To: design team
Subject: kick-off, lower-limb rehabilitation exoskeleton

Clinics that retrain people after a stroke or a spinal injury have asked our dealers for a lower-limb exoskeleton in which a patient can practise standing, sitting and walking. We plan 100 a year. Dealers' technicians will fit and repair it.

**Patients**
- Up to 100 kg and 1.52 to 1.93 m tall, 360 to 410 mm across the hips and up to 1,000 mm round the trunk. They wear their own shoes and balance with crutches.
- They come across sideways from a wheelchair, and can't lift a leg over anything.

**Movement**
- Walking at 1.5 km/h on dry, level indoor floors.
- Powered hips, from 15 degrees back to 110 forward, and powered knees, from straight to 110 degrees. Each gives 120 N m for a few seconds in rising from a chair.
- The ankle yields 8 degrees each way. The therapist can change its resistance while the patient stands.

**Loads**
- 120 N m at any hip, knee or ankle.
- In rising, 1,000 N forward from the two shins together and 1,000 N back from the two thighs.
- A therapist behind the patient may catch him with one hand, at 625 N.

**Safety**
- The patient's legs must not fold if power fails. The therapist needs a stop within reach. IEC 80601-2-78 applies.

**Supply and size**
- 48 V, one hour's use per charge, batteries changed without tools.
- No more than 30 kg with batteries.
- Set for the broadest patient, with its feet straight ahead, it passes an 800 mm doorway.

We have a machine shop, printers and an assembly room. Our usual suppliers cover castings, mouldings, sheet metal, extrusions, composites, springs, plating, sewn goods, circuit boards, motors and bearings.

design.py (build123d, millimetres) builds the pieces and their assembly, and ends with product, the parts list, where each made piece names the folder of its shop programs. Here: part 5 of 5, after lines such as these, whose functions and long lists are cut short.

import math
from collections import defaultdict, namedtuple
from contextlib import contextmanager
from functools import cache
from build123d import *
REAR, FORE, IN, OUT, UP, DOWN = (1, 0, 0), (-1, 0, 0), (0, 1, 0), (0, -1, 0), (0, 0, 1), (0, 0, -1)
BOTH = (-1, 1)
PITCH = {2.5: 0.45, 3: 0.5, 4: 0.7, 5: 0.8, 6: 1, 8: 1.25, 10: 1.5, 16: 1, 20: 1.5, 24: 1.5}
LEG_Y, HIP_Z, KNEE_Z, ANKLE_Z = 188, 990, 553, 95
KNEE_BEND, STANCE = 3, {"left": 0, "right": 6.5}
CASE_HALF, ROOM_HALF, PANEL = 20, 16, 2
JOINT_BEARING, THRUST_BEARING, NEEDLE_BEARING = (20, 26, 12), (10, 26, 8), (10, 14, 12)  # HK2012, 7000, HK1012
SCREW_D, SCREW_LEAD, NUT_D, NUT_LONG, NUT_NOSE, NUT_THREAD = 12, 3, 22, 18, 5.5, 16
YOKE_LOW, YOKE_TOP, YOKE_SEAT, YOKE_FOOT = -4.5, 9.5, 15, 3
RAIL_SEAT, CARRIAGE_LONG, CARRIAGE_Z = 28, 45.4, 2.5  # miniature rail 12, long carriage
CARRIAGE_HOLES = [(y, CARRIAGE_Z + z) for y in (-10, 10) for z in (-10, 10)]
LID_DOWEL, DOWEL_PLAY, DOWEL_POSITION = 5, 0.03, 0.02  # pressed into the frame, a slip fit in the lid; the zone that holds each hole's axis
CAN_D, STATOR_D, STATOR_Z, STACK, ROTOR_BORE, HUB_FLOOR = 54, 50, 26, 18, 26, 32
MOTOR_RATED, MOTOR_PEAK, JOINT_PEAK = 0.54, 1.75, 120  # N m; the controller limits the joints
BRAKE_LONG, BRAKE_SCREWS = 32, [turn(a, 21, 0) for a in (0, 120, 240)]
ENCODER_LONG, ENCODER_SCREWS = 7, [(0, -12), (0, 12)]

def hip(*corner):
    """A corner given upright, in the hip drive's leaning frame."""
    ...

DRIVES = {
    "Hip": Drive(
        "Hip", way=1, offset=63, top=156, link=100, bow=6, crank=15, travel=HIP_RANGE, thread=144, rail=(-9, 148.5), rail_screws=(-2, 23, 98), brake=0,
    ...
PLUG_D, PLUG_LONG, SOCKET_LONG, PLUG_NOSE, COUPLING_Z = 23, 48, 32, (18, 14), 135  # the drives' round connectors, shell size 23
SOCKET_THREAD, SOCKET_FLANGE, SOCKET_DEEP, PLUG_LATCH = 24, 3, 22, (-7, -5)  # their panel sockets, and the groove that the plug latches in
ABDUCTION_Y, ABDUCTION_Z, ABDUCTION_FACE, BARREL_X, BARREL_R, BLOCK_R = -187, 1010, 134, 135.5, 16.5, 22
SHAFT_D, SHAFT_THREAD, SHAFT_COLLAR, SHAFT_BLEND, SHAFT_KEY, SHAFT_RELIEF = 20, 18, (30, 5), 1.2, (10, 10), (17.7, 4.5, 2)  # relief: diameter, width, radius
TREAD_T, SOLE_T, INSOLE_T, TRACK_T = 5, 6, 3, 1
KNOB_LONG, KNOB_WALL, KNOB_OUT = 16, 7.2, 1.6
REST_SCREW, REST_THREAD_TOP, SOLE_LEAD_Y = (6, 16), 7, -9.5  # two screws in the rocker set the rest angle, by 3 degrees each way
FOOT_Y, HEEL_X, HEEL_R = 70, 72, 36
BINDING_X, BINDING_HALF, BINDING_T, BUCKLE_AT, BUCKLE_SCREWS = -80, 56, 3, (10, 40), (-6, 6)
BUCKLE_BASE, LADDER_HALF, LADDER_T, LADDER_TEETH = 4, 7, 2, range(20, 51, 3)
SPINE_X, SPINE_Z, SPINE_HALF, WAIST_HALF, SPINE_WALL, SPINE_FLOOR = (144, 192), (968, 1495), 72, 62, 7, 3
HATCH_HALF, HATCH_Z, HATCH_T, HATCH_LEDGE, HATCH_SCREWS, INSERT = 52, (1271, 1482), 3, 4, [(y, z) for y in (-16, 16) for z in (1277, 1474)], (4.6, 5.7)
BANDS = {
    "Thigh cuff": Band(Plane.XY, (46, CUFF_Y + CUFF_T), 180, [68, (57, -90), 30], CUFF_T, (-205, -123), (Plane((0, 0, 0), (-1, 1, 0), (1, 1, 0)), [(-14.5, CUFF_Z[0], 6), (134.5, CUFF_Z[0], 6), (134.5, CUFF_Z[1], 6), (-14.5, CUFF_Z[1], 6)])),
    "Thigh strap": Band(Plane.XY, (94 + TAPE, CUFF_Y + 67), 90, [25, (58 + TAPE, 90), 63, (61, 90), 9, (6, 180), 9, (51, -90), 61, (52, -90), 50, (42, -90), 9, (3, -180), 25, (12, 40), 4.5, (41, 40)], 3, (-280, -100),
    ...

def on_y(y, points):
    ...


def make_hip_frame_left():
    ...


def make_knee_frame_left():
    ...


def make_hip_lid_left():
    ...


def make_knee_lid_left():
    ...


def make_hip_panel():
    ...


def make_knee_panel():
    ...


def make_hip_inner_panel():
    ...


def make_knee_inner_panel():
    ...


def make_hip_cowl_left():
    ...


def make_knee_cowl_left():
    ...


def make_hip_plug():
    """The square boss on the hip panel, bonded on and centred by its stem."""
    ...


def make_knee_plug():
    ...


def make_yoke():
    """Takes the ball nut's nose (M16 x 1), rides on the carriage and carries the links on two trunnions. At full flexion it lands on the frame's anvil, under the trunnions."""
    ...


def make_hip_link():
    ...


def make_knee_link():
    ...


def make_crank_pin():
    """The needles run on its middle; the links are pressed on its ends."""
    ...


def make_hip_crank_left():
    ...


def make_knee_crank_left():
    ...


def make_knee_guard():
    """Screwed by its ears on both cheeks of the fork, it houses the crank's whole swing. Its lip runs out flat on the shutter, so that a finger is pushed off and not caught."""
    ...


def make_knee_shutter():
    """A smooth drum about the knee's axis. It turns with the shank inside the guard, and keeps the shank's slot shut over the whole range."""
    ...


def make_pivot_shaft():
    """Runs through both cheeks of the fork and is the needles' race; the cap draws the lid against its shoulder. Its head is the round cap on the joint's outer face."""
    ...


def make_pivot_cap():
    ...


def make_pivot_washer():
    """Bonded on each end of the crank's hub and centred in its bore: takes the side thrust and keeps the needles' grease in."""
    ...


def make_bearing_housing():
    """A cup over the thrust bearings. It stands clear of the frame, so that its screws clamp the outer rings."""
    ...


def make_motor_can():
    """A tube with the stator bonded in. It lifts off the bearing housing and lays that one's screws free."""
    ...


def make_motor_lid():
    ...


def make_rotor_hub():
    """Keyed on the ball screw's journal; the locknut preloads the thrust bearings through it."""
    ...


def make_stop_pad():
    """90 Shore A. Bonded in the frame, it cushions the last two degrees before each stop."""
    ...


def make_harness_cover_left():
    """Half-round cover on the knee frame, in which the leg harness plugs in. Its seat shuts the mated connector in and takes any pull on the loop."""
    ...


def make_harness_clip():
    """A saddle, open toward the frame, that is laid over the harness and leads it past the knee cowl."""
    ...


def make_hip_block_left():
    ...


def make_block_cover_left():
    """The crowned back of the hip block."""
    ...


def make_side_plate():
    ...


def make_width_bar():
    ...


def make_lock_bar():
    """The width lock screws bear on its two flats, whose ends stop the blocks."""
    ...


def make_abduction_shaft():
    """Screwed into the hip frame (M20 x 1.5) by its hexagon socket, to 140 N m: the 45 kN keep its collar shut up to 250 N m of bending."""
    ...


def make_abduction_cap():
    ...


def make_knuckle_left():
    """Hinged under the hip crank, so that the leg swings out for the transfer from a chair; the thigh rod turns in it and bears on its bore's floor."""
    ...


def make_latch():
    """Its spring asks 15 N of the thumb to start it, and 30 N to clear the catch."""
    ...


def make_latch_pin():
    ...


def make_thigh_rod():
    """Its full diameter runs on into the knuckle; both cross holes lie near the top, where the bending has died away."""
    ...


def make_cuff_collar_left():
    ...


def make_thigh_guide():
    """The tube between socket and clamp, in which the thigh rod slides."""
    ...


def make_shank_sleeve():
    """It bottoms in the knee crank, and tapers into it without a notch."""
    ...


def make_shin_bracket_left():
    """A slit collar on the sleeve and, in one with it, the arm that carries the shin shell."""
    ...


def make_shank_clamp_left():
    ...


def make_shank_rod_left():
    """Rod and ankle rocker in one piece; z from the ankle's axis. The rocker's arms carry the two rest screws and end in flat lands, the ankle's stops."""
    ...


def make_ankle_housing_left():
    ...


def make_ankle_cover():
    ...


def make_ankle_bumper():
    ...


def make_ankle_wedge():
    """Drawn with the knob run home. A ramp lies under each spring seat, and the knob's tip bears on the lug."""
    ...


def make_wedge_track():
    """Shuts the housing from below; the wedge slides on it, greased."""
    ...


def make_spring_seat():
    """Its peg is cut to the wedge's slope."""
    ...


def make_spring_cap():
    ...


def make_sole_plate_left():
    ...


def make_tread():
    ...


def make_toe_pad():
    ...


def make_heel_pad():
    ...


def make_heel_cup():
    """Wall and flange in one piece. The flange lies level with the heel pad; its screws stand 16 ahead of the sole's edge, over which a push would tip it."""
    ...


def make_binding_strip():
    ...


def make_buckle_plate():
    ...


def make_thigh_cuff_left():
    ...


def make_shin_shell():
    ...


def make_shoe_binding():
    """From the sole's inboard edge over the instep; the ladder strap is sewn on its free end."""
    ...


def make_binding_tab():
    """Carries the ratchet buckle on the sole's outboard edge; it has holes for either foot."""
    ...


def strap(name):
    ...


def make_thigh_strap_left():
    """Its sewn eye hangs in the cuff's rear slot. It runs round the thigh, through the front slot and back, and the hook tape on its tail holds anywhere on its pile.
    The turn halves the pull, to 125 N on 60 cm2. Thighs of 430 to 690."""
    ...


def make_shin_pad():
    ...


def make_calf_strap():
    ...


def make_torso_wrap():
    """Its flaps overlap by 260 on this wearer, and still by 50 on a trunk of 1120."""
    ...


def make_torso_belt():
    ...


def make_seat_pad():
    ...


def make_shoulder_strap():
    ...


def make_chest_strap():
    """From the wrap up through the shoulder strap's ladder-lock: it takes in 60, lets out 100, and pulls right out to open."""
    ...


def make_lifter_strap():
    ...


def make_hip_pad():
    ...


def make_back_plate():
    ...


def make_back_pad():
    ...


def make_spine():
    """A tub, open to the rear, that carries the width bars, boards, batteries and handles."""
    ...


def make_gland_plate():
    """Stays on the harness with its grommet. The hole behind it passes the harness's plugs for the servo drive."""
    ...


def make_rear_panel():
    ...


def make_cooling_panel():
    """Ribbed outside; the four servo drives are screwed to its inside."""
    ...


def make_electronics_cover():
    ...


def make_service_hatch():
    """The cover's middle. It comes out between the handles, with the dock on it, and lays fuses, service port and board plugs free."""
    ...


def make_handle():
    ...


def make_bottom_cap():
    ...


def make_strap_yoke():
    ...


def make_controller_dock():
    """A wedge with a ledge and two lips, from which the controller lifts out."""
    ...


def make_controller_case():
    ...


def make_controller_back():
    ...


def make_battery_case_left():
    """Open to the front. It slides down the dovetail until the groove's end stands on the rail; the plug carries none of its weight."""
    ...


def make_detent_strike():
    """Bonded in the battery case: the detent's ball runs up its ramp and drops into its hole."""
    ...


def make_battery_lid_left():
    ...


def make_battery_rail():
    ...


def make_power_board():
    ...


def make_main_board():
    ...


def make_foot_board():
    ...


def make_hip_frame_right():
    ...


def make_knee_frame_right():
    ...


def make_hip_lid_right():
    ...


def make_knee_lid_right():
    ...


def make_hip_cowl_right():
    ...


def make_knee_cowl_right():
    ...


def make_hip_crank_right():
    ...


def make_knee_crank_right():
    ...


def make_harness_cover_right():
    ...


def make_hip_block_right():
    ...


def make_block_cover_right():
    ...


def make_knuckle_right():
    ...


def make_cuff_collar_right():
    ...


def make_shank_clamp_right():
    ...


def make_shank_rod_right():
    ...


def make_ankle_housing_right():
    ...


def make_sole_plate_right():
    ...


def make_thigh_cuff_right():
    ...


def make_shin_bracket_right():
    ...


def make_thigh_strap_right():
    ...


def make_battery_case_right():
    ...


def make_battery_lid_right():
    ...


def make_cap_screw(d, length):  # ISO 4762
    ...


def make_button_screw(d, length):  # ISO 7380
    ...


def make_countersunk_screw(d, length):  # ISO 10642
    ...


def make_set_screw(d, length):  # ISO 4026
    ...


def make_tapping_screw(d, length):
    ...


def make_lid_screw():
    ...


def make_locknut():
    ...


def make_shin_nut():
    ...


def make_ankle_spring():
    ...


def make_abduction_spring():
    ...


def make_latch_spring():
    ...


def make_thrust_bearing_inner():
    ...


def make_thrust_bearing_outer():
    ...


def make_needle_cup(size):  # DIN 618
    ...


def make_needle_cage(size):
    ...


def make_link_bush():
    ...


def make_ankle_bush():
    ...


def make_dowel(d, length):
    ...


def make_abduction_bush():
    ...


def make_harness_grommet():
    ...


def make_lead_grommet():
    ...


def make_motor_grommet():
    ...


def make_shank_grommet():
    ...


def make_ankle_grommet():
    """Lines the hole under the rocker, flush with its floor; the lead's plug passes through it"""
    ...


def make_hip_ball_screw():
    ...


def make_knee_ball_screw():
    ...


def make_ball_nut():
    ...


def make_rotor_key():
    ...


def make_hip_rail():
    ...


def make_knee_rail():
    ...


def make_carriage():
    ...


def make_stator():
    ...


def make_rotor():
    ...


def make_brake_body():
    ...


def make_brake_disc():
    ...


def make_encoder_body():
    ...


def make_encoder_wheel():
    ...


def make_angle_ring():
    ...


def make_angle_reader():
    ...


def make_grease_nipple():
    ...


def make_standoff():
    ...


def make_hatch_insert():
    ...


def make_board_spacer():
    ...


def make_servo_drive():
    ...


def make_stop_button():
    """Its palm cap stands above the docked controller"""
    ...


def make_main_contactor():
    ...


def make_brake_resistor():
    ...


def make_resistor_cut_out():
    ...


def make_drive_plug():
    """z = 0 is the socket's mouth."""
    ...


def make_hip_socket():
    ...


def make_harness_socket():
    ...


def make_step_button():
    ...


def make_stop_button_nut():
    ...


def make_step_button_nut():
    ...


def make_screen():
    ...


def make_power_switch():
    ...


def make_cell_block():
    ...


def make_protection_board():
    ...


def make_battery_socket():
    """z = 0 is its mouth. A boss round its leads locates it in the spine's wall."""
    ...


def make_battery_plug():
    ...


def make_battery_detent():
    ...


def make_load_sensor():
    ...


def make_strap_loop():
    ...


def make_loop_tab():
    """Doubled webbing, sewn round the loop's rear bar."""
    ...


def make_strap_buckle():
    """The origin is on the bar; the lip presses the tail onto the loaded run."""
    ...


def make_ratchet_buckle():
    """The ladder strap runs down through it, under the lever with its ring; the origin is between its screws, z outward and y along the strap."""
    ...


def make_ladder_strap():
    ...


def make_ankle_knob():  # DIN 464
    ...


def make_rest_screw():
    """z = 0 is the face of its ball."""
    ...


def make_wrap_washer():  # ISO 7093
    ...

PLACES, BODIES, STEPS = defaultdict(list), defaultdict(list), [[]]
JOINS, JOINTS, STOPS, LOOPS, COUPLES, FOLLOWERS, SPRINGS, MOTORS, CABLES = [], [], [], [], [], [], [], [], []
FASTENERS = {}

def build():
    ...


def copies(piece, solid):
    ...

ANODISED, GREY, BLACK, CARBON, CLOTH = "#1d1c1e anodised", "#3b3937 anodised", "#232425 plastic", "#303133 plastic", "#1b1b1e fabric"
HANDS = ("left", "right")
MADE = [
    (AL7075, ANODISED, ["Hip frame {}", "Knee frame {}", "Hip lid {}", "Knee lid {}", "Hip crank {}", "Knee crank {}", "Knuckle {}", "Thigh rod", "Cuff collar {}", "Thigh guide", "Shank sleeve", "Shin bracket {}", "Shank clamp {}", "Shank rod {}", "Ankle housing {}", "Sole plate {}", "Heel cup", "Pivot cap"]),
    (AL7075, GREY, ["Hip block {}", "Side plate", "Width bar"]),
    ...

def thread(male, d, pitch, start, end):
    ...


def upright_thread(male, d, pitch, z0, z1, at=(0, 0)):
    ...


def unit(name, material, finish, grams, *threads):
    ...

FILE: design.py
def piece_list():
    pieces = {name.format(hand): {"folder": name.format(hand).lower().replace(" ", "_"), "material": material, "finish": finish} for material, finish, names in MADE for name in names for hand in HANDS}
    pieces["Abduction shaft"]["threads"] = [upright_thread(True, SHAFT_D, PITCH[SHAFT_D], -SHAFT_THREAD, -SHAFT_RELIEF[1])]
    for hand, s in zip(HANDS, (1, -1)):
        ends = on_y(s * (ABDUCTION_Y + LEG_Y), [hip(ABDUCTION_FACE - depth, ABDUCTION_Z - HIP_Z) for depth in (0, SHAFT_THREAD + 2.3)])
        pieces[f"Hip frame {hand}"]["threads"] = [thread(False, SHAFT_D, PITCH[SHAFT_D], *ends)]
    for kind, drive in DRIVES.items():
        screw = f"ball screw and nut {SCREW_D} x {SCREW_LEAD}, thread {drive.thread} long, 4 kN dynamic, 6.5 kN static"
        guide = f"profile rail and carriage miniature 12, long, tapped from below, {drive.rail[1] - drive.rail[0]:g} long, 3.72 kN dynamic, 5.88 kN static"
        top = YOKE_SEAT - RAIL_SEAT
        pieces |= {
            f"{kind} ball screw": unit(screw, "bearing steel", "bright steel", round(0.8 * drive.thread + 25), upright_thread(True, 8, 1, HUB_FLOOR - 1, HUB_FLOOR + 6)),
            f"{kind} ball nut": unit(screw, "bearing steel", "grey steel", 40, upright_thread(True, NUT_THREAD, 1, -NUT_NOSE, 0)),
            f"{kind} rail": unit(guide, "bearing steel", "ground steel", round(0.65 * (drive.rail[1] - drive.rail[0])), *[thread(False, 4, PITCH[4], (0, 0, z), (-7, 0, z)) for z in drive.rail_screws]),
            f"{kind} carriage": unit(guide, "bearing steel", "ground steel", 54, *[thread(False, 3, PITCH[3], (top, y, z), (top + 3.5, y, z)) for y, z in CARRIAGE_HOLES]),
        }
    motor = f"frameless torque motor {STATOR_D} x {STACK}, bore {ROTOR_BORE}, 48 V, {MOTOR_RATED} N m, {MOTOR_PEAK} N m peak, Hall sensors and thermistor"
    brake, encoder, angle = "spring-applied brake 2 N m, 24 V 8 W, D-bore 6, 50 x 32", "optical kit encoder 30, bore 6, 5 V, 4096 steps", "magnetic encoder ring and reader 38, 5 V, absolute 16 bit"
    thrust, needle = "angular contact ball bearing 7000, 10 x 26 x 8, 30 degrees, sealed, 7 kN static thrust", "drawn cup needle bearing HK1012, 10 x 14 x 12, 7.8 kN static"
    pivot = "drawn cup needle bearing HK2012, 20 x 26 x 12, 12.9 kN static"
    hip_lead, harness = (f"push-pull hybrid connector {PLUG_D} mm, {kind}, keyed, 60 V, 3 poles of 20 A and 16 for signals, cable 6 to 14 mm" for kind in ("plug and panel socket", "plug and cable socket"))
    contact, ratchet = "blind-mating blade connector, plug and socket, 2 poles, 60 V 30 A, keyed", "ratchet buckle with ladder strap 14 mm, for shoe bindings"
    tab = "sew-on webbing tab 45 mm with a rectangular wire loop"
    resistor = "flat aluminium-housed braking resistor 8.2 ohm, 3 kJ pulses, with thermostat (bimetal cut-out, opens at 70 C, 3 A, manual reset) and thermal fuse 120 C 10 A"
    bush = "mild steel strip with sintered bronze and PTFE lining"
    return pieces | FASTENERS | {
        "Stator": unit(motor, "laminated silicon steel", "copper", 135),
        "Rotor": unit(motor, "steel ring with neodymium magnets", "nickel", 60),
        "Brake body": unit(brake, "mild steel S235", "zinc steel", 330, *[upright_thread(False, 2.5, PITCH[2.5], BRAKE_LONG, BRAKE_LONG - 6, at) for at in ENCODER_SCREWS]),
        "Brake disc": unit(brake, "steel hub, aluminium disc with linings", "grey steel", 18),
        "Encoder body": unit(encoder, "PBT-GF30", "black plastic", 8),
        "Encoder wheel": unit(encoder, "aluminium", "aluminium", 1),
        "Angle ring": unit(angle, "mild steel S235", "grey steel", 3),
        "Angle reader": unit(angle, "FR4", "black plastic", 4),
        "Joint bearing cup": unit(pivot, "case-hardened sheet steel", "bright steel", 7),
        "Joint bearing cage": unit(pivot, "bearing steel 100Cr6 needles in a steel cage", "bright steel", 7),
        "Thrust bearing inner": unit(thrust, "bearing steel", "bright steel", 6),
        "Thrust bearing outer": unit(thrust, "bearing steel", "bright steel", 13),
        "Needle cup": unit(needle, "case-hardened sheet steel", "bright steel", 2.64),
        "Needle cage": unit(needle, "bearing steel 100Cr6 needles in a steel cage", "bright steel", 2.16),
        "Link bush": unit("wrapped composite bush 8 x 10 x 4", bush, "tin-plated steel", 0.9),
        "Ankle bush": unit("wrapped composite bush 10 x 12 x 15", bush, "tin-plated steel", 3.9),
        "Abduction bush": unit("flanged composite bush 20 x 23 x 11.5, flange 30", bush, "tin-plated steel", 12),
        "Rotor key": unit("parallel key 2 x 2 x 10, DIN 6885 A", "steel C45", "bright steel", 0.3),
        "Locknut": {"bought": "ISO4035 M8x1"},
        "Shin nut": {"bought": "ISO10511 M4", "finish": "blackened steel"},
        "Lid screw": unit("countersunk tapping screw 2.9 x 9.5, ISO 14586", "steel", "blackened steel", 0.4, upright_thread(True, 2.9, -1.1, -1.35, -7.2)),
        "Grease nipple": unit("grease nipple M6, straight, DIN 71412", "steel", "zinc steel", 3, upright_thread(True, 6, 1, 0, -5)),
        "Standoff": unit("hexagon standoff M3 x 6, male and female", "brass", "nickel", 1.2, upright_thread(True, 3, 0.5, 0, -SPINE_FLOOR), upright_thread(False, 3, 0.5, 6, 1)),
        "Board spacer": unit("spacer sleeve 2.7 x 5 x 3", "PA6", "white plastic", 0.1),
        "Hatch insert": unit("heat-set insert M3 x 5.7, knurled", "brass", "brass", 0.4, upright_thread(False, 3, PITCH[3], 0, INSERT[1])),
        "Harness grommet": unit("rubber grommet 13 for a 20 hole", "rubber", "black rubber", 3),
        "Lead grommet": unit("rubber grommet 6 for a 9 hole", "rubber", "black rubber", 0.4),
        "Motor grommet": unit("rubber grommet 6 for a 7.5 hole", "rubber", "black rubber", 0.1),
        "Shank grommet": unit("rubber sleeve grommet 3 for a 5.5 hole", "rubber", "black rubber", 0.2),
        "Ankle grommet": unit("rubber sleeve grommet 10 for a 12 hole", "rubber", "black rubber", 0.3),
        "Servo drive": unit("servo drive module 48 V, 10 A, 20 A peak, CANopen, two-channel safe torque off, 12 V logic supply, brake output", "aluminium", "black plastic", 55),
        "Main contactor": unit("sealed DC power relay 80 V 60 A, breaks 300 A, coil 12 V 3 W", "PBT-GF30", "black plastic", 70),
        "Brake resistor": unit(resistor, "aluminium", "aluminium", 65),
        "Resistor cut-out": unit(resistor, "PBT-GF30", "black plastic", 4),
        "Hip lead plug": unit(hip_lead, "brass", "black plastic", 70),
        "Hip lead socket": unit(hip_lead, "brass", "black plastic", 40, upright_thread(True, SOCKET_THREAD, PITCH[SOCKET_THREAD], -SOCKET_FLANGE, -SOCKET_FLANGE - SOCKET_DEEP)),
        "Harness plug": unit(harness, "brass", "black plastic", 70),
        "Harness socket": unit(harness, "brass", "black plastic", 45),
        "Stop button": unit("emergency stop button 16 mm, palm cap 24, latching, two positive-opening contacts, 3 A", "stainless steel", "black plastic", 24, upright_thread(True, 16, 1, 0, -24)),
        "Stop button nut": unit("panel nut M16 x 1", "brass", "nickel", 3, upright_thread(False, 16, 1, 0, 3)),
        "Step button": unit("short-body push button 12 mm, momentary, 2 A", "stainless steel", "stainless steel", 7, upright_thread(True, 12, 0.75, 0, -14)),
        "Step button nut": unit("panel nut M12 x 0.75", "brass", "nickel", 1, upright_thread(False, 12, 0.75, 0, 2)),
        "Screen": unit("touch display module 3.2 inch, serial, 5 V 1 W", "glass", "#7f93a8 plastic", 40),
        "Power switch": unit("snap-in rocker switch 10 x 15, on-off, 3 A", "PA6", "nickel", 2),
        "Cell block": unit("lithium-ion battery block 13S2P of 18650 cells, 48 V 5 Ah, 30 A peak, with thermistor", "lithium-ion cells", "#2f6f4f plastic", 1260),
        "Protection board": unit("battery protection module 13S, 48 V 30 A, for packs in parallel, charge current limited to 5 A", "FR4", "green plastic", 25),
        "Battery plug": unit(contact, "PBT-GF30", "black plastic", 2),
        "Battery socket": unit(contact, "PBT-GF30", "black plastic", 3),
        "Battery detent": unit("ball plunger M10 x 19, ball 6, stroke 1.5, 30 to 60 N", "stainless steel", "stainless steel", 8, upright_thread(True, 10, PITCH[10], 0, -19)),
        "Load sensor": unit("thin force sensor pad 40, 1000 N", "PET", "grey plastic", 3),
        "Strap loop": unit(tab, "steel", "chrome", 7),
        "Loop tab": unit(tab, "fabric", CLOTH, 1),
        "Strap buckle": unit("ladder-lock buckle 25 mm", "acetal (POM)", "black plastic", 6),
        "Ratchet buckle": unit(ratchet, "aluminium", "aluminium", 22, *[upright_thread(False, 4, PITCH[4], 0, BUCKLE_BASE, (0, y)) for y in BUCKLE_SCREWS]),
        "Ladder strap": unit(ratchet, "TPU", "black plastic", 5),
        "Wrap washer": unit("large washer 4.3 x 12 x 1, ISO 7093", "steel", "blackened steel", 0.8),
        "Ankle knob": unit(f"knurled thumb screw M5 x {KNOB_LONG}, head 20, DIN 464, with nylon patch", "steel", "blackened steel", 15, upright_thread(True, 5, PITCH[5], 0, -KNOB_LONG)),
        "Rest screw": unit("ball-point thrust screw M6 x 16, swivelling flat-faced ball, with nylon patch", "steel", "blackened steel", 2.4, upright_thread(True, REST_SCREW[0], PITCH[REST_SCREW[0]], REST_SCREW[1], 1.6)),
        **{f"{name} tape": unit(f"hook-and-loop tape {BANDS[name + ' tape'].span[1] - BANDS[name + ' tape'].span[0]:g} wide, cut for the {name.lower()}", "fabric", CLOTH, grams) for name, grams in (("Thigh", 4), ("Calf", 2), ("Wrap", 30), ("Belt", 3))},
    }


def lid_tolerances():
    """In each frame and lid, the dowel holes and the pivot's bore are finished in one set-up, and placed from the mating face, that bore and the first dowel."""
    drawings = {}
    for kind, drive in DRIVES.items():
        for hand, s in zip(HANDS, (1, -1)):
            (x, z), cheek = drive.dowels[0], s * (CASE_HALF - PANEL / 2)
            for piece, pivot_y, dowel_y in (("frame", -cheek, s * (ROOM_HALF - LID_DOWEL)), ("lid", cheek, cheek)):
                holes = [[0, pivot_y, 0], *map(list, on_y(dowel_y, drive.dowels))]
                drawings[f"{kind} {piece} {hand}"] = {"datums": [[x, s * ROOM_HALF, z + LID_DOWEL], *holes[:2]], "features": [{"at": at, "position": DOWEL_POSITION} for at in holes]}
    return drawings


def leg(hand, hip_angle, knee_angle, ankle_angle=0):
    """Joint values for angles measured from the upright leg."""
    return {f"{hand} hip": hip_angle - STANCE[hand], f"{hand} knee": knee_angle - STANCE[hand], f"{hand} ankle": ankle_angle}


def stride(swing, stance):
    """One step: the leg swings through with its knee bent, then lands ahead."""
    return [{"move": leg(swing, 32, 66) | leg(stance, -4, 2), "seconds": 0.7}, {"move": leg(swing, 24, 4, -6) | leg(stance, -14, 8, 8), "seconds": 0.6}]


def sit_and_rise():
    standing = leg("left", 0, 0) | leg("right", STANCE["right"], STANCE["right"])
    return [{"move": standing, "seconds": 0.6}, {"move": leg("left", 90, 87) | leg("right", 90, 87), "seconds": 1.4}, {"move": standing, "seconds": 1.4}]


if __name__ == "__main__":
    build()
    assembly = Compound(children=[
        *copies("Spine", make_spine()),  # Spine
        *copies("Main contactor", make_main_contactor()),  # Main contactor
        *copies("Brake resistor", make_brake_resistor()),  # Brake resistor
        *copies("Resistor cut-out", make_resistor_cut_out()),  # Resistor cut-out
        *copies("Width bar", make_width_bar()),  # Width bar
        *copies("Lock bar", make_lock_bar()),  # Lock bar
        *copies("Stop button", make_stop_button()),  # Stop button
        *copies("Stop button nut", make_stop_button_nut()),  # Stop button nut
        *copies("Standoff", make_standoff()),  # Standoff
        *copies("Power board", make_power_board()),  # Power board
        *copies("Main board", make_main_board()),  # Main board
        *copies("Gland plate", make_gland_plate()),  # Gland plate
        *copies("Harness grommet", make_harness_grommet()),  # Harness grommet
        *copies("Hip lead socket", make_hip_socket()),  # Hip lead socket
        *copies("Hip lead plug", make_drive_plug()),  # Hip lead plug
        *copies("Lead grommet", make_lead_grommet()),  # Lead grommet
        *copies("Cooling panel", make_cooling_panel()),  # Cooling panel
        *copies("Servo drive", make_servo_drive()),  # Servo drive
        *copies("Rear panel", make_rear_panel()),  # Rear panel
        *copies("Power switch", make_power_switch()),  # Power switch
        *copies("Electronics cover", make_electronics_cover()),  # Electronics cover
        *copies("Hatch insert", make_hatch_insert()),  # Hatch insert
        *copies("Service hatch", make_service_hatch()),  # Service hatch
        *copies("Controller dock", make_controller_dock()),  # Controller dock
        *copies("Handle", make_handle()),  # Handle
        *copies("Bottom cap", make_bottom_cap()),  # Bottom cap
        *copies("Strap yoke", make_strap_yoke()),  # Strap yoke
        *copies("Back plate", make_back_plate()),  # Back plate
        *copies("Controller case", make_controller_case()),  # Controller case
        *copies("Screen", make_screen()),  # Screen
        *copies("Step button", make_step_button()),  # Step button
        *copies("Step button nut", make_step_button_nut()),  # Step button nut
        *copies("Controller back", make_controller_back()),  # Controller back
        *copies("Lid screw", make_lid_screw()),  # Lid screw
        *copies("Hip block left", make_hip_block_left()),  # Hip block left
        *copies("Abduction bush", make_abduction_bush()),  # Abduction bush
        *copies("Grease nipple", make_grease_nipple()),  # Grease nipple
        *copies("Block cover left", make_block_cover_left()),  # Block cover left
        *copies("Abduction spring", make_abduction_spring()),  # Abduction spring
        *copies("Hip frame left", make_hip_frame_left()),  # Hip frame left
        *copies("Pivot washer", make_pivot_washer()),  # Pivot washer
        *copies("Hip crank left", make_hip_crank_left()),  # Hip crank left
        *copies("Joint bearing cup", make_needle_cup(JOINT_BEARING)),  # Joint bearing cup
        *copies("Joint bearing cage", make_needle_cage(JOINT_BEARING)),  # Joint bearing cage
        *copies("Angle ring", make_angle_ring()),  # Angle ring
        *copies("Needle cup", make_needle_cup(NEEDLE_BEARING)),  # Needle cup
        *copies("Needle cage", make_needle_cage(NEEDLE_BEARING)),  # Needle cage
        *copies("Crank pin", make_crank_pin()),  # Crank pin
        *copies("Hip link", make_hip_link()),  # Hip link
        *copies("Link bush", make_link_bush()),  # Link bush
        *copies("Hip rail", make_hip_rail()),  # Hip rail
        *copies("Hip carriage", make_carriage()),  # Hip carriage
        *copies("Yoke", make_yoke()),  # Yoke
        *copies("Stop pad", make_stop_pad()),  # Stop pad
        *copies("Hip ball screw", make_hip_ball_screw()),  # Hip ball screw
        *copies("Hip ball nut", make_ball_nut()),  # Hip ball nut
        *copies("Bearing housing", make_bearing_housing()),  # Bearing housing
        *copies("Thrust bearing outer", make_thrust_bearing_outer()),  # Thrust bearing outer
        *copies("Thrust bearing inner", make_thrust_bearing_inner()),  # Thrust bearing inner
        *copies("Rotor key", make_rotor_key()),  # Rotor key
        *copies("Motor can", make_motor_can()),  # Motor can
        *copies("Stator", make_stator()),  # Stator
        *copies("Rotor hub", make_rotor_hub()),  # Rotor hub
        *copies("Rotor", make_rotor()),  # Rotor
        *copies("Locknut", make_locknut()),  # Locknut
        *copies("Motor grommet", make_motor_grommet()),  # Motor grommet
        *copies("Motor lid", make_motor_lid()),  # Motor lid
        *copies("Encoder body", make_encoder_body()),  # Encoder body
        *copies("Encoder wheel", make_encoder_wheel()),  # Encoder wheel
        *copies("Hip lid left", make_hip_lid_left()),  # Hip lid left
        *copies("Angle reader", make_angle_reader()),  # Angle reader
        *copies("Hip inner panel", make_hip_inner_panel()),  # Hip inner panel
        *copies("Pivot shaft", make_pivot_shaft()),  # Pivot shaft
        *copies("Pivot cap", make_pivot_cap()),  # Pivot cap
        *copies("Hip panel", make_hip_panel()),  # Hip panel
        *copies("Hip plug", make_hip_plug()),  # Hip plug
        *copies("Hip cowl left", make_hip_cowl_left()),  # Hip cowl left
        *copies("Hip cowl right", make_hip_cowl_right()),  # Hip cowl right
        *copies("Abduction shaft", make_abduction_shaft()),  # Abduction shaft
        *copies("Hip pad", make_hip_pad()),  # Hip pad
        *copies("Abduction cap", make_abduction_cap()),  # Abduction cap
        *copies("Side plate", make_side_plate()),  # Side plate
        *copies("Knuckle left", make_knuckle_left()),  # Knuckle left
        *copies("Latch spring", make_latch_spring()),  # Latch spring
        *copies("Latch", make_latch()),  # Latch
        *copies("Latch pin", make_latch_pin()),  # Latch pin
        *copies("Thigh rod", make_thigh_rod()),  # Thigh rod
        *copies("Cuff collar left", make_cuff_collar_left()),  # Cuff collar left
        *copies("Thigh cuff left", make_thigh_cuff_left()),  # Thigh cuff left
        *copies("Knee frame left", make_knee_frame_left()),  # Knee frame left
        *copies("Knee crank left", make_knee_crank_left()),  # Knee crank left
        *copies("Knee link", make_knee_link()),  # Knee link
        *copies("Knee rail", make_knee_rail()),  # Knee rail
        *copies("Knee carriage", make_carriage()),  # Knee carriage
        *copies("Knee ball screw", make_knee_ball_screw()),  # Knee ball screw
        *copies("Knee ball nut", make_ball_nut()),  # Knee ball nut
        *copies("Brake body", make_brake_body()),  # Brake body
        *copies("Brake disc", make_brake_disc()),  # Brake disc
        *copies("Knee lid left", make_knee_lid_left()),  # Knee lid left
        *copies("Knee inner panel", make_knee_inner_panel()),  # Knee inner panel
        *copies("Knee panel", make_knee_panel()),  # Knee panel
        *copies("Knee plug", make_knee_plug()),  # Knee plug
        *copies("Knee cowl left", make_knee_cowl_left()),  # Knee cowl left
        *copies("Knee cowl right", make_knee_cowl_right()),  # Knee cowl right
        *copies("Thigh guide", make_thigh_guide()),  # Thigh guide
        *copies("Harness socket", make_harness_socket()),  # Harness socket
        *copies("Harness plug", make_drive_plug()),  # Harness plug
        *copies("Harness cover left", make_harness_cover_left()),  # Harness cover left
        *copies("Harness clip", make_harness_clip()),  # Harness clip
        *copies("Shank sleeve", make_shank_sleeve()),  # Shank sleeve
        *copies("Shank grommet", make_shank_grommet()),  # Shank grommet
        *copies("Ankle grommet", make_ankle_grommet()),  # Ankle grommet
        *copies("Knee shutter", make_knee_shutter()),  # Knee shutter
        *copies("Knee guard", make_knee_guard()),  # Knee guard
        *copies("Shin bracket left", make_shin_bracket_left()),  # Shin bracket left
        *copies("Shin shell", make_shin_shell()),  # Shin shell
        *copies("Shin nut", make_shin_nut()),  # Shin nut
        *copies("Shank clamp left", make_shank_clamp_left()),  # Shank clamp left
        *copies("Sole plate left", make_sole_plate_left()),  # Sole plate left
        *copies("Ankle housing left", make_ankle_housing_left()),  # Ankle housing left
        *copies("Spring seat", make_spring_seat()),  # Spring seat
        *copies("Spring cap", make_spring_cap()),  # Spring cap
        *copies("Ankle wedge", make_ankle_wedge()),  # Ankle wedge
        *copies("Wedge track", make_wedge_track()),  # Wedge track
        *copies("Rest screw", make_rest_screw()),  # Rest screw
        *copies("Ankle spring", make_ankle_spring()),  # Ankle spring
        *copies("Ankle bush", make_ankle_bush()),  # Ankle bush
        *copies("Shank rod left", make_shank_rod_left()),  # Shank rod left
        *copies("Board spacer", make_board_spacer()),  # Board spacer
        *copies("Foot board", make_foot_board()),  # Foot board
        *copies("Ankle cover", make_ankle_cover()),  # Ankle cover
        *copies("Ankle bumper", make_ankle_bumper()),  # Ankle bumper
        *copies("Ankle knob", make_ankle_knob()),  # Ankle knob
        *copies("Load sensor", make_load_sensor()),  # Load sensor
        *copies("Toe pad", make_toe_pad()),  # Toe pad
        *copies("Heel pad", make_heel_pad()),  # Heel pad
        *copies("Heel cup", make_heel_cup()),  # Heel cup
        *copies("Shoe binding", make_shoe_binding()),  # Shoe binding
        *copies("Binding tab", make_binding_tab()),  # Binding tab
        *copies("Binding strip", make_binding_strip()),  # Binding strip
        *copies("Buckle plate", make_buckle_plate()),  # Buckle plate
        *copies("Ladder strap", make_ladder_strap()),  # Ladder strap
        *copies("Ratchet buckle", make_ratchet_buckle()),  # Ratchet buckle
        *copies("Tread", make_tread()),  # Tread
        *copies("Shin pad", make_shin_pad()),  # Shin pad
        *copies("Calf strap", make_calf_strap()),  # Calf strap
        *copies("Calf tape", strap("Calf tape")),  # Calf tape
        *copies("Thigh tape", strap("Thigh tape")),  # Thigh tape
        *copies("Thigh strap left", make_thigh_strap_left()),  # Thigh strap left
        *copies("Battery rail", make_battery_rail()),  # Battery rail
        *copies("Battery socket", make_battery_socket()),  # Battery socket
        *copies("Battery detent", make_battery_detent()),  # Battery detent
        *copies("Battery case left", make_battery_case_left()),  # Battery case left
        *copies("Detent strike", make_detent_strike()),  # Detent strike
        *copies("Battery plug", make_battery_plug()),  # Battery plug
        *copies("Battery lid left", make_battery_lid_left()),  # Battery lid left
        *copies("Cell block", make_cell_block()),  # Cell block
        *copies("Protection board", make_protection_board()),  # Protection board
        *copies("Hip block right", make_hip_block_right()),  # Hip block right
        *copies("Block cover right", make_block_cover_right()),  # Block cover right
        *copies("Hip frame right", make_hip_frame_right()),  # Hip frame right
        *copies("Hip crank right", make_hip_crank_right()),  # Hip crank right
        *copies("Hip lid right", make_hip_lid_right()),  # Hip lid right
        *copies("Knuckle right", make_knuckle_right()),  # Knuckle right
        *copies("Cuff collar right", make_cuff_collar_right()),  # Cuff collar right
        *copies("Thigh cuff right", make_thigh_cuff_right()),  # Thigh cuff right
        *copies("Knee frame right", make_knee_frame_right()),  # Knee frame right
        *copies("Knee crank right", make_knee_crank_right()),  # Knee crank right
        *copies("Knee lid right", make_knee_lid_right()),  # Knee lid right
        *copies("Harness cover right", make_harness_cover_right()),  # Harness cover right
        *copies("Shin bracket right", make_shin_bracket_right()),  # Shin bracket right
        *copies("Shank clamp right", make_shank_clamp_right()),  # Shank clamp right
        *copies("Sole plate right", make_sole_plate_right()),  # Sole plate right
        *copies("Ankle housing right", make_ankle_housing_right()),  # Ankle housing right
        *copies("Shank rod right", make_shank_rod_right()),  # Shank rod right
        *copies("Thigh strap right", make_thigh_strap_right()),  # Thigh strap right
        *copies("Battery case right", make_battery_case_right()),  # Battery case right
        *copies("Battery lid right", make_battery_lid_right()),  # Battery lid right
        *copies("Seat pad", make_seat_pad()),  # Seat pad
        *copies("Torso wrap", make_torso_wrap()),  # Torso wrap
        *copies("Wrap tape", strap("Wrap tape")),  # Wrap tape
        *copies("Wrap washer", make_wrap_washer()),  # Wrap washer
        *copies("Back pad", make_back_pad()),  # Back pad
        *copies("Torso belt", make_torso_belt()),  # Torso belt
        *copies("Belt tape", strap("Belt tape")),  # Belt tape
        *copies("Loop tab", make_loop_tab()),  # Loop tab
        *copies("Strap loop", make_strap_loop()),  # Strap loop
        *copies("Shoulder strap", make_shoulder_strap()),  # Shoulder strap
        *copies("Chest strap", make_chest_strap()),  # Chest strap
        *copies("Lifter strap", make_lifter_strap()),  # Lifter strap
        *copies("Strap buckle", make_strap_buckle()),  # Strap buckle
        *copies("Button screw 2.5x12", make_button_screw(2.5, 12)),  # Button screw 2.5x12
        *copies("Button screw 2.5x5", make_button_screw(2.5, 5)),  # Button screw 2.5x5
        *copies("Button screw 2.5x6", make_button_screw(2.5, 6)),  # Button screw 2.5x6
        *copies("Button screw 2.5x8", make_button_screw(2.5, 8)),  # Button screw 2.5x8
        *copies("Button screw 3x10", make_button_screw(3, 10)),  # Button screw 3x10
        *copies("Button screw 3x6", make_button_screw(3, 6)),  # Button screw 3x6
        *copies("Button screw 3x8", make_button_screw(3, 8)),  # Button screw 3x8
        *copies("Button screw 4x6", make_button_screw(4, 6)),  # Button screw 4x6
        *copies("Button screw 4x12", make_button_screw(4, 12)),  # Button screw 4x12
        *copies("Button screw 4x8", make_button_screw(4, 8)),  # Button screw 4x8
        *copies("Button screw 5x20", make_button_screw(5, 20)),  # Button screw 5x20
        *copies("Cap screw 3x35", make_cap_screw(3, 35)),  # Cap screw 3x35
        *copies("Cap screw 3x6", make_cap_screw(3, 6)),  # Cap screw 3x6
        *copies("Cap screw 4x10", make_cap_screw(4, 10)),  # Cap screw 4x10
        *copies("Cap screw 4x12", make_cap_screw(4, 12)),  # Cap screw 4x12
        *copies("Cap screw 4x20", make_cap_screw(4, 20)),  # Cap screw 4x20
        *copies("Cap screw 6x16", make_cap_screw(6, 16)),  # Cap screw 6x16
        *copies("Cap screw 6x20", make_cap_screw(6, 20)),  # Cap screw 6x20
        *copies("Cap screw 6x30", make_cap_screw(6, 30)),  # Cap screw 6x30

        *copies("Cap screw 6x8", make_cap_screw(6, 8)),  # Cap screw 6x8
        *copies("Cap screw 8x16", make_cap_screw(8, 16)),  # Cap screw 8x16
        *copies("Countersunk screw 3x10", make_countersunk_screw(3, 10)),  # Countersunk screw 3x10
        *copies("Countersunk screw 3x12", make_countersunk_screw(3, 12)),  # Countersunk screw 3x12
        *copies("Countersunk screw 4x10", make_countersunk_screw(4, 10)),  # Countersunk screw 4x10
        *copies("Countersunk screw 4x12", make_countersunk_screw(4, 12)),  # Countersunk screw 4x12
        *copies("Countersunk screw 4x16", make_countersunk_screw(4, 16)),  # Countersunk screw 4x16
        *copies("Countersunk screw 4x20", make_countersunk_screw(4, 20)),  # Countersunk screw 4x20
        *copies("Countersunk screw 4x8", make_countersunk_screw(4, 8)),  # Countersunk screw 4x8
        *copies("Countersunk screw 5x12", make_countersunk_screw(5, 12)),  # Countersunk screw 5x12
        *copies("Countersunk screw 5x16", make_countersunk_screw(5, 16)),  # Countersunk screw 5x16
        *copies("Countersunk screw 6x35", make_countersunk_screw(6, 35)),  # Countersunk screw 6x35
        *copies("Dowel 10x30", make_dowel(10, 30)),  # Dowel 10x30
        *copies("Dowel 12x40", make_dowel(12, 40)),  # Dowel 12x40
        *copies("Dowel 3x10", make_dowel(3, 10)),  # Dowel 3x10
        *copies("Dowel 5x10", make_dowel(5, 10)),  # Dowel 5x10
        *copies("Dowel 8x36", make_dowel(8, 36)),  # Dowel 8x36
        *copies("Set screw 10x12", make_set_screw(10, 12)),  # Set screw 10x12
        *copies("Set screw 5x12", make_set_screw(5, 12)),  # Set screw 5x12
        *copies("Set screw 5x8", make_set_screw(5, 8)),  # Set screw 5x8
        *copies("Set screw 6x16", make_set_screw(6, 16)),  # Set screw 6x16
        *copies("Tapping screw 2.9x9.5", make_tapping_screw(2.9, 9.5)),  # Tapping screw 2.9x9.5
    ])

    product = {
        "name": "Lower-limb rehabilitation exoskeleton",
        "yearly": 100,
        "pieces": piece_list(),
        "tolerances": lid_tolerances(),
        "bodies": dict(BODIES),
        "joins": JOINS,
        "joints": JOINTS,
        "stops": STOPS,
        "loops": LOOPS,
        "couples": COUPLES,
        "followers": FOLLOWERS,
        "springs": SPRINGS,
        "drives": MOTORS,
        # Rails: 48 V, 30 A peak from each pack, fused on the power board. 12 V 1 A for the coils and the drives' logic and 5 V 2 A come from two converters,
        #   which the power switch starts and which have a 3 A fuse each; 3.3 V on the main board.
        # The motor bus, 48 V, lies behind the main contactor (6 and 3 mm leads). The main board precharges it through a relay, reads the voltage on both sides,
        #   and only then closes the contactor; the same reading finds a welded contact.
        # What the motors give back charges the packs. Above 56 V a chopper on the motor bus sends it to the brake resistor (4 mm lead): 380 W, against 300 W in sitting down.
        #   The cut-out on the resistor's case lies in series with the contactor's coil (3 mm lead): if the chopper fails short, it drops the motor bus after about 3 kJ,
        #   without the processor, and stays open. The resistor's own thermal fuse backs it up.
        # Servo drives: the motor bus by the 5 mm leads, logic supply and safe torque off by the 3 mm leads, the main board's CAN bus by the 4 mm leads.
        # Hip motors (5.6 A, 18 A peak), their encoders and joint sensors: the lower servo drives, by the 6 mm leads, their plugs and their branches.
        # Knee motors, brakes (24 V 0.33 A), encoders and joint sensors: the upper servo drives and their brake outputs, by the 13 mm harnesses, their plugs and their branches.
        # Toe and heel sensors: the foot boards, by the 1.4 mm leads, and on by the 3 mm leads, the harnesses and the 4 mm leads to the main board.
        # Screen and step button: the main board, by the 4.5 mm cord.
        # Stop button: each of its two contacts opens one channel of safe torque off, one of them also the contactor and the precharge relay; the knee brakes close.
        "cables": CABLES,
        "order": STEPS[0],
        # A limp leg of a 100 kg wearer weighs on the hip as 7 kg at the foot do.
        "tools": [{"on": f"Sole plate {hand}-1", "at": [0, s * (LEG_Y - FOOT_Y), TREAD_T + SOLE_T], "payload_kg": 7} for hand, s in zip(HANDS, BOTH)],
        # The wearer stands on the soles. In rising, his shins bear forward on the shells and his thighs back in the cuffs' straps; the therapist catches him by the handles.
        "carries": [
            {"on": [f"Sole plate {hand}-1" for hand in HANDS], "newtons": 1000},
            {"on": ["Shin shell-1", "Shin shell-2"], "newtons": 1000, "way": list(FORE)},
            {"on": [f"Thigh cuff {hand}-1" for hand in HANDS], "newtons": 1000, "way": list(REAR)},
        ],
        "balances": True,  # it walks, but its wearer keeps the balance, with crutches; empty, it is hung up or seated
        "show": [*stride("left", "right"), *stride("right", "left"), *sit_and_rise()],
        "spec": {
            "grams": 29400, "volts": 48, "run_hours": 1,
            "loads": [
                *[{"joint": f"left {joint}", "newton_metres": JOINT_PEAK} for joint in ("hip", "knee", "ankle")],  # the right side is the same
                {"on": "Handle-1", "newtons": 625, "way": list(UP)},
            ],
        },
    }
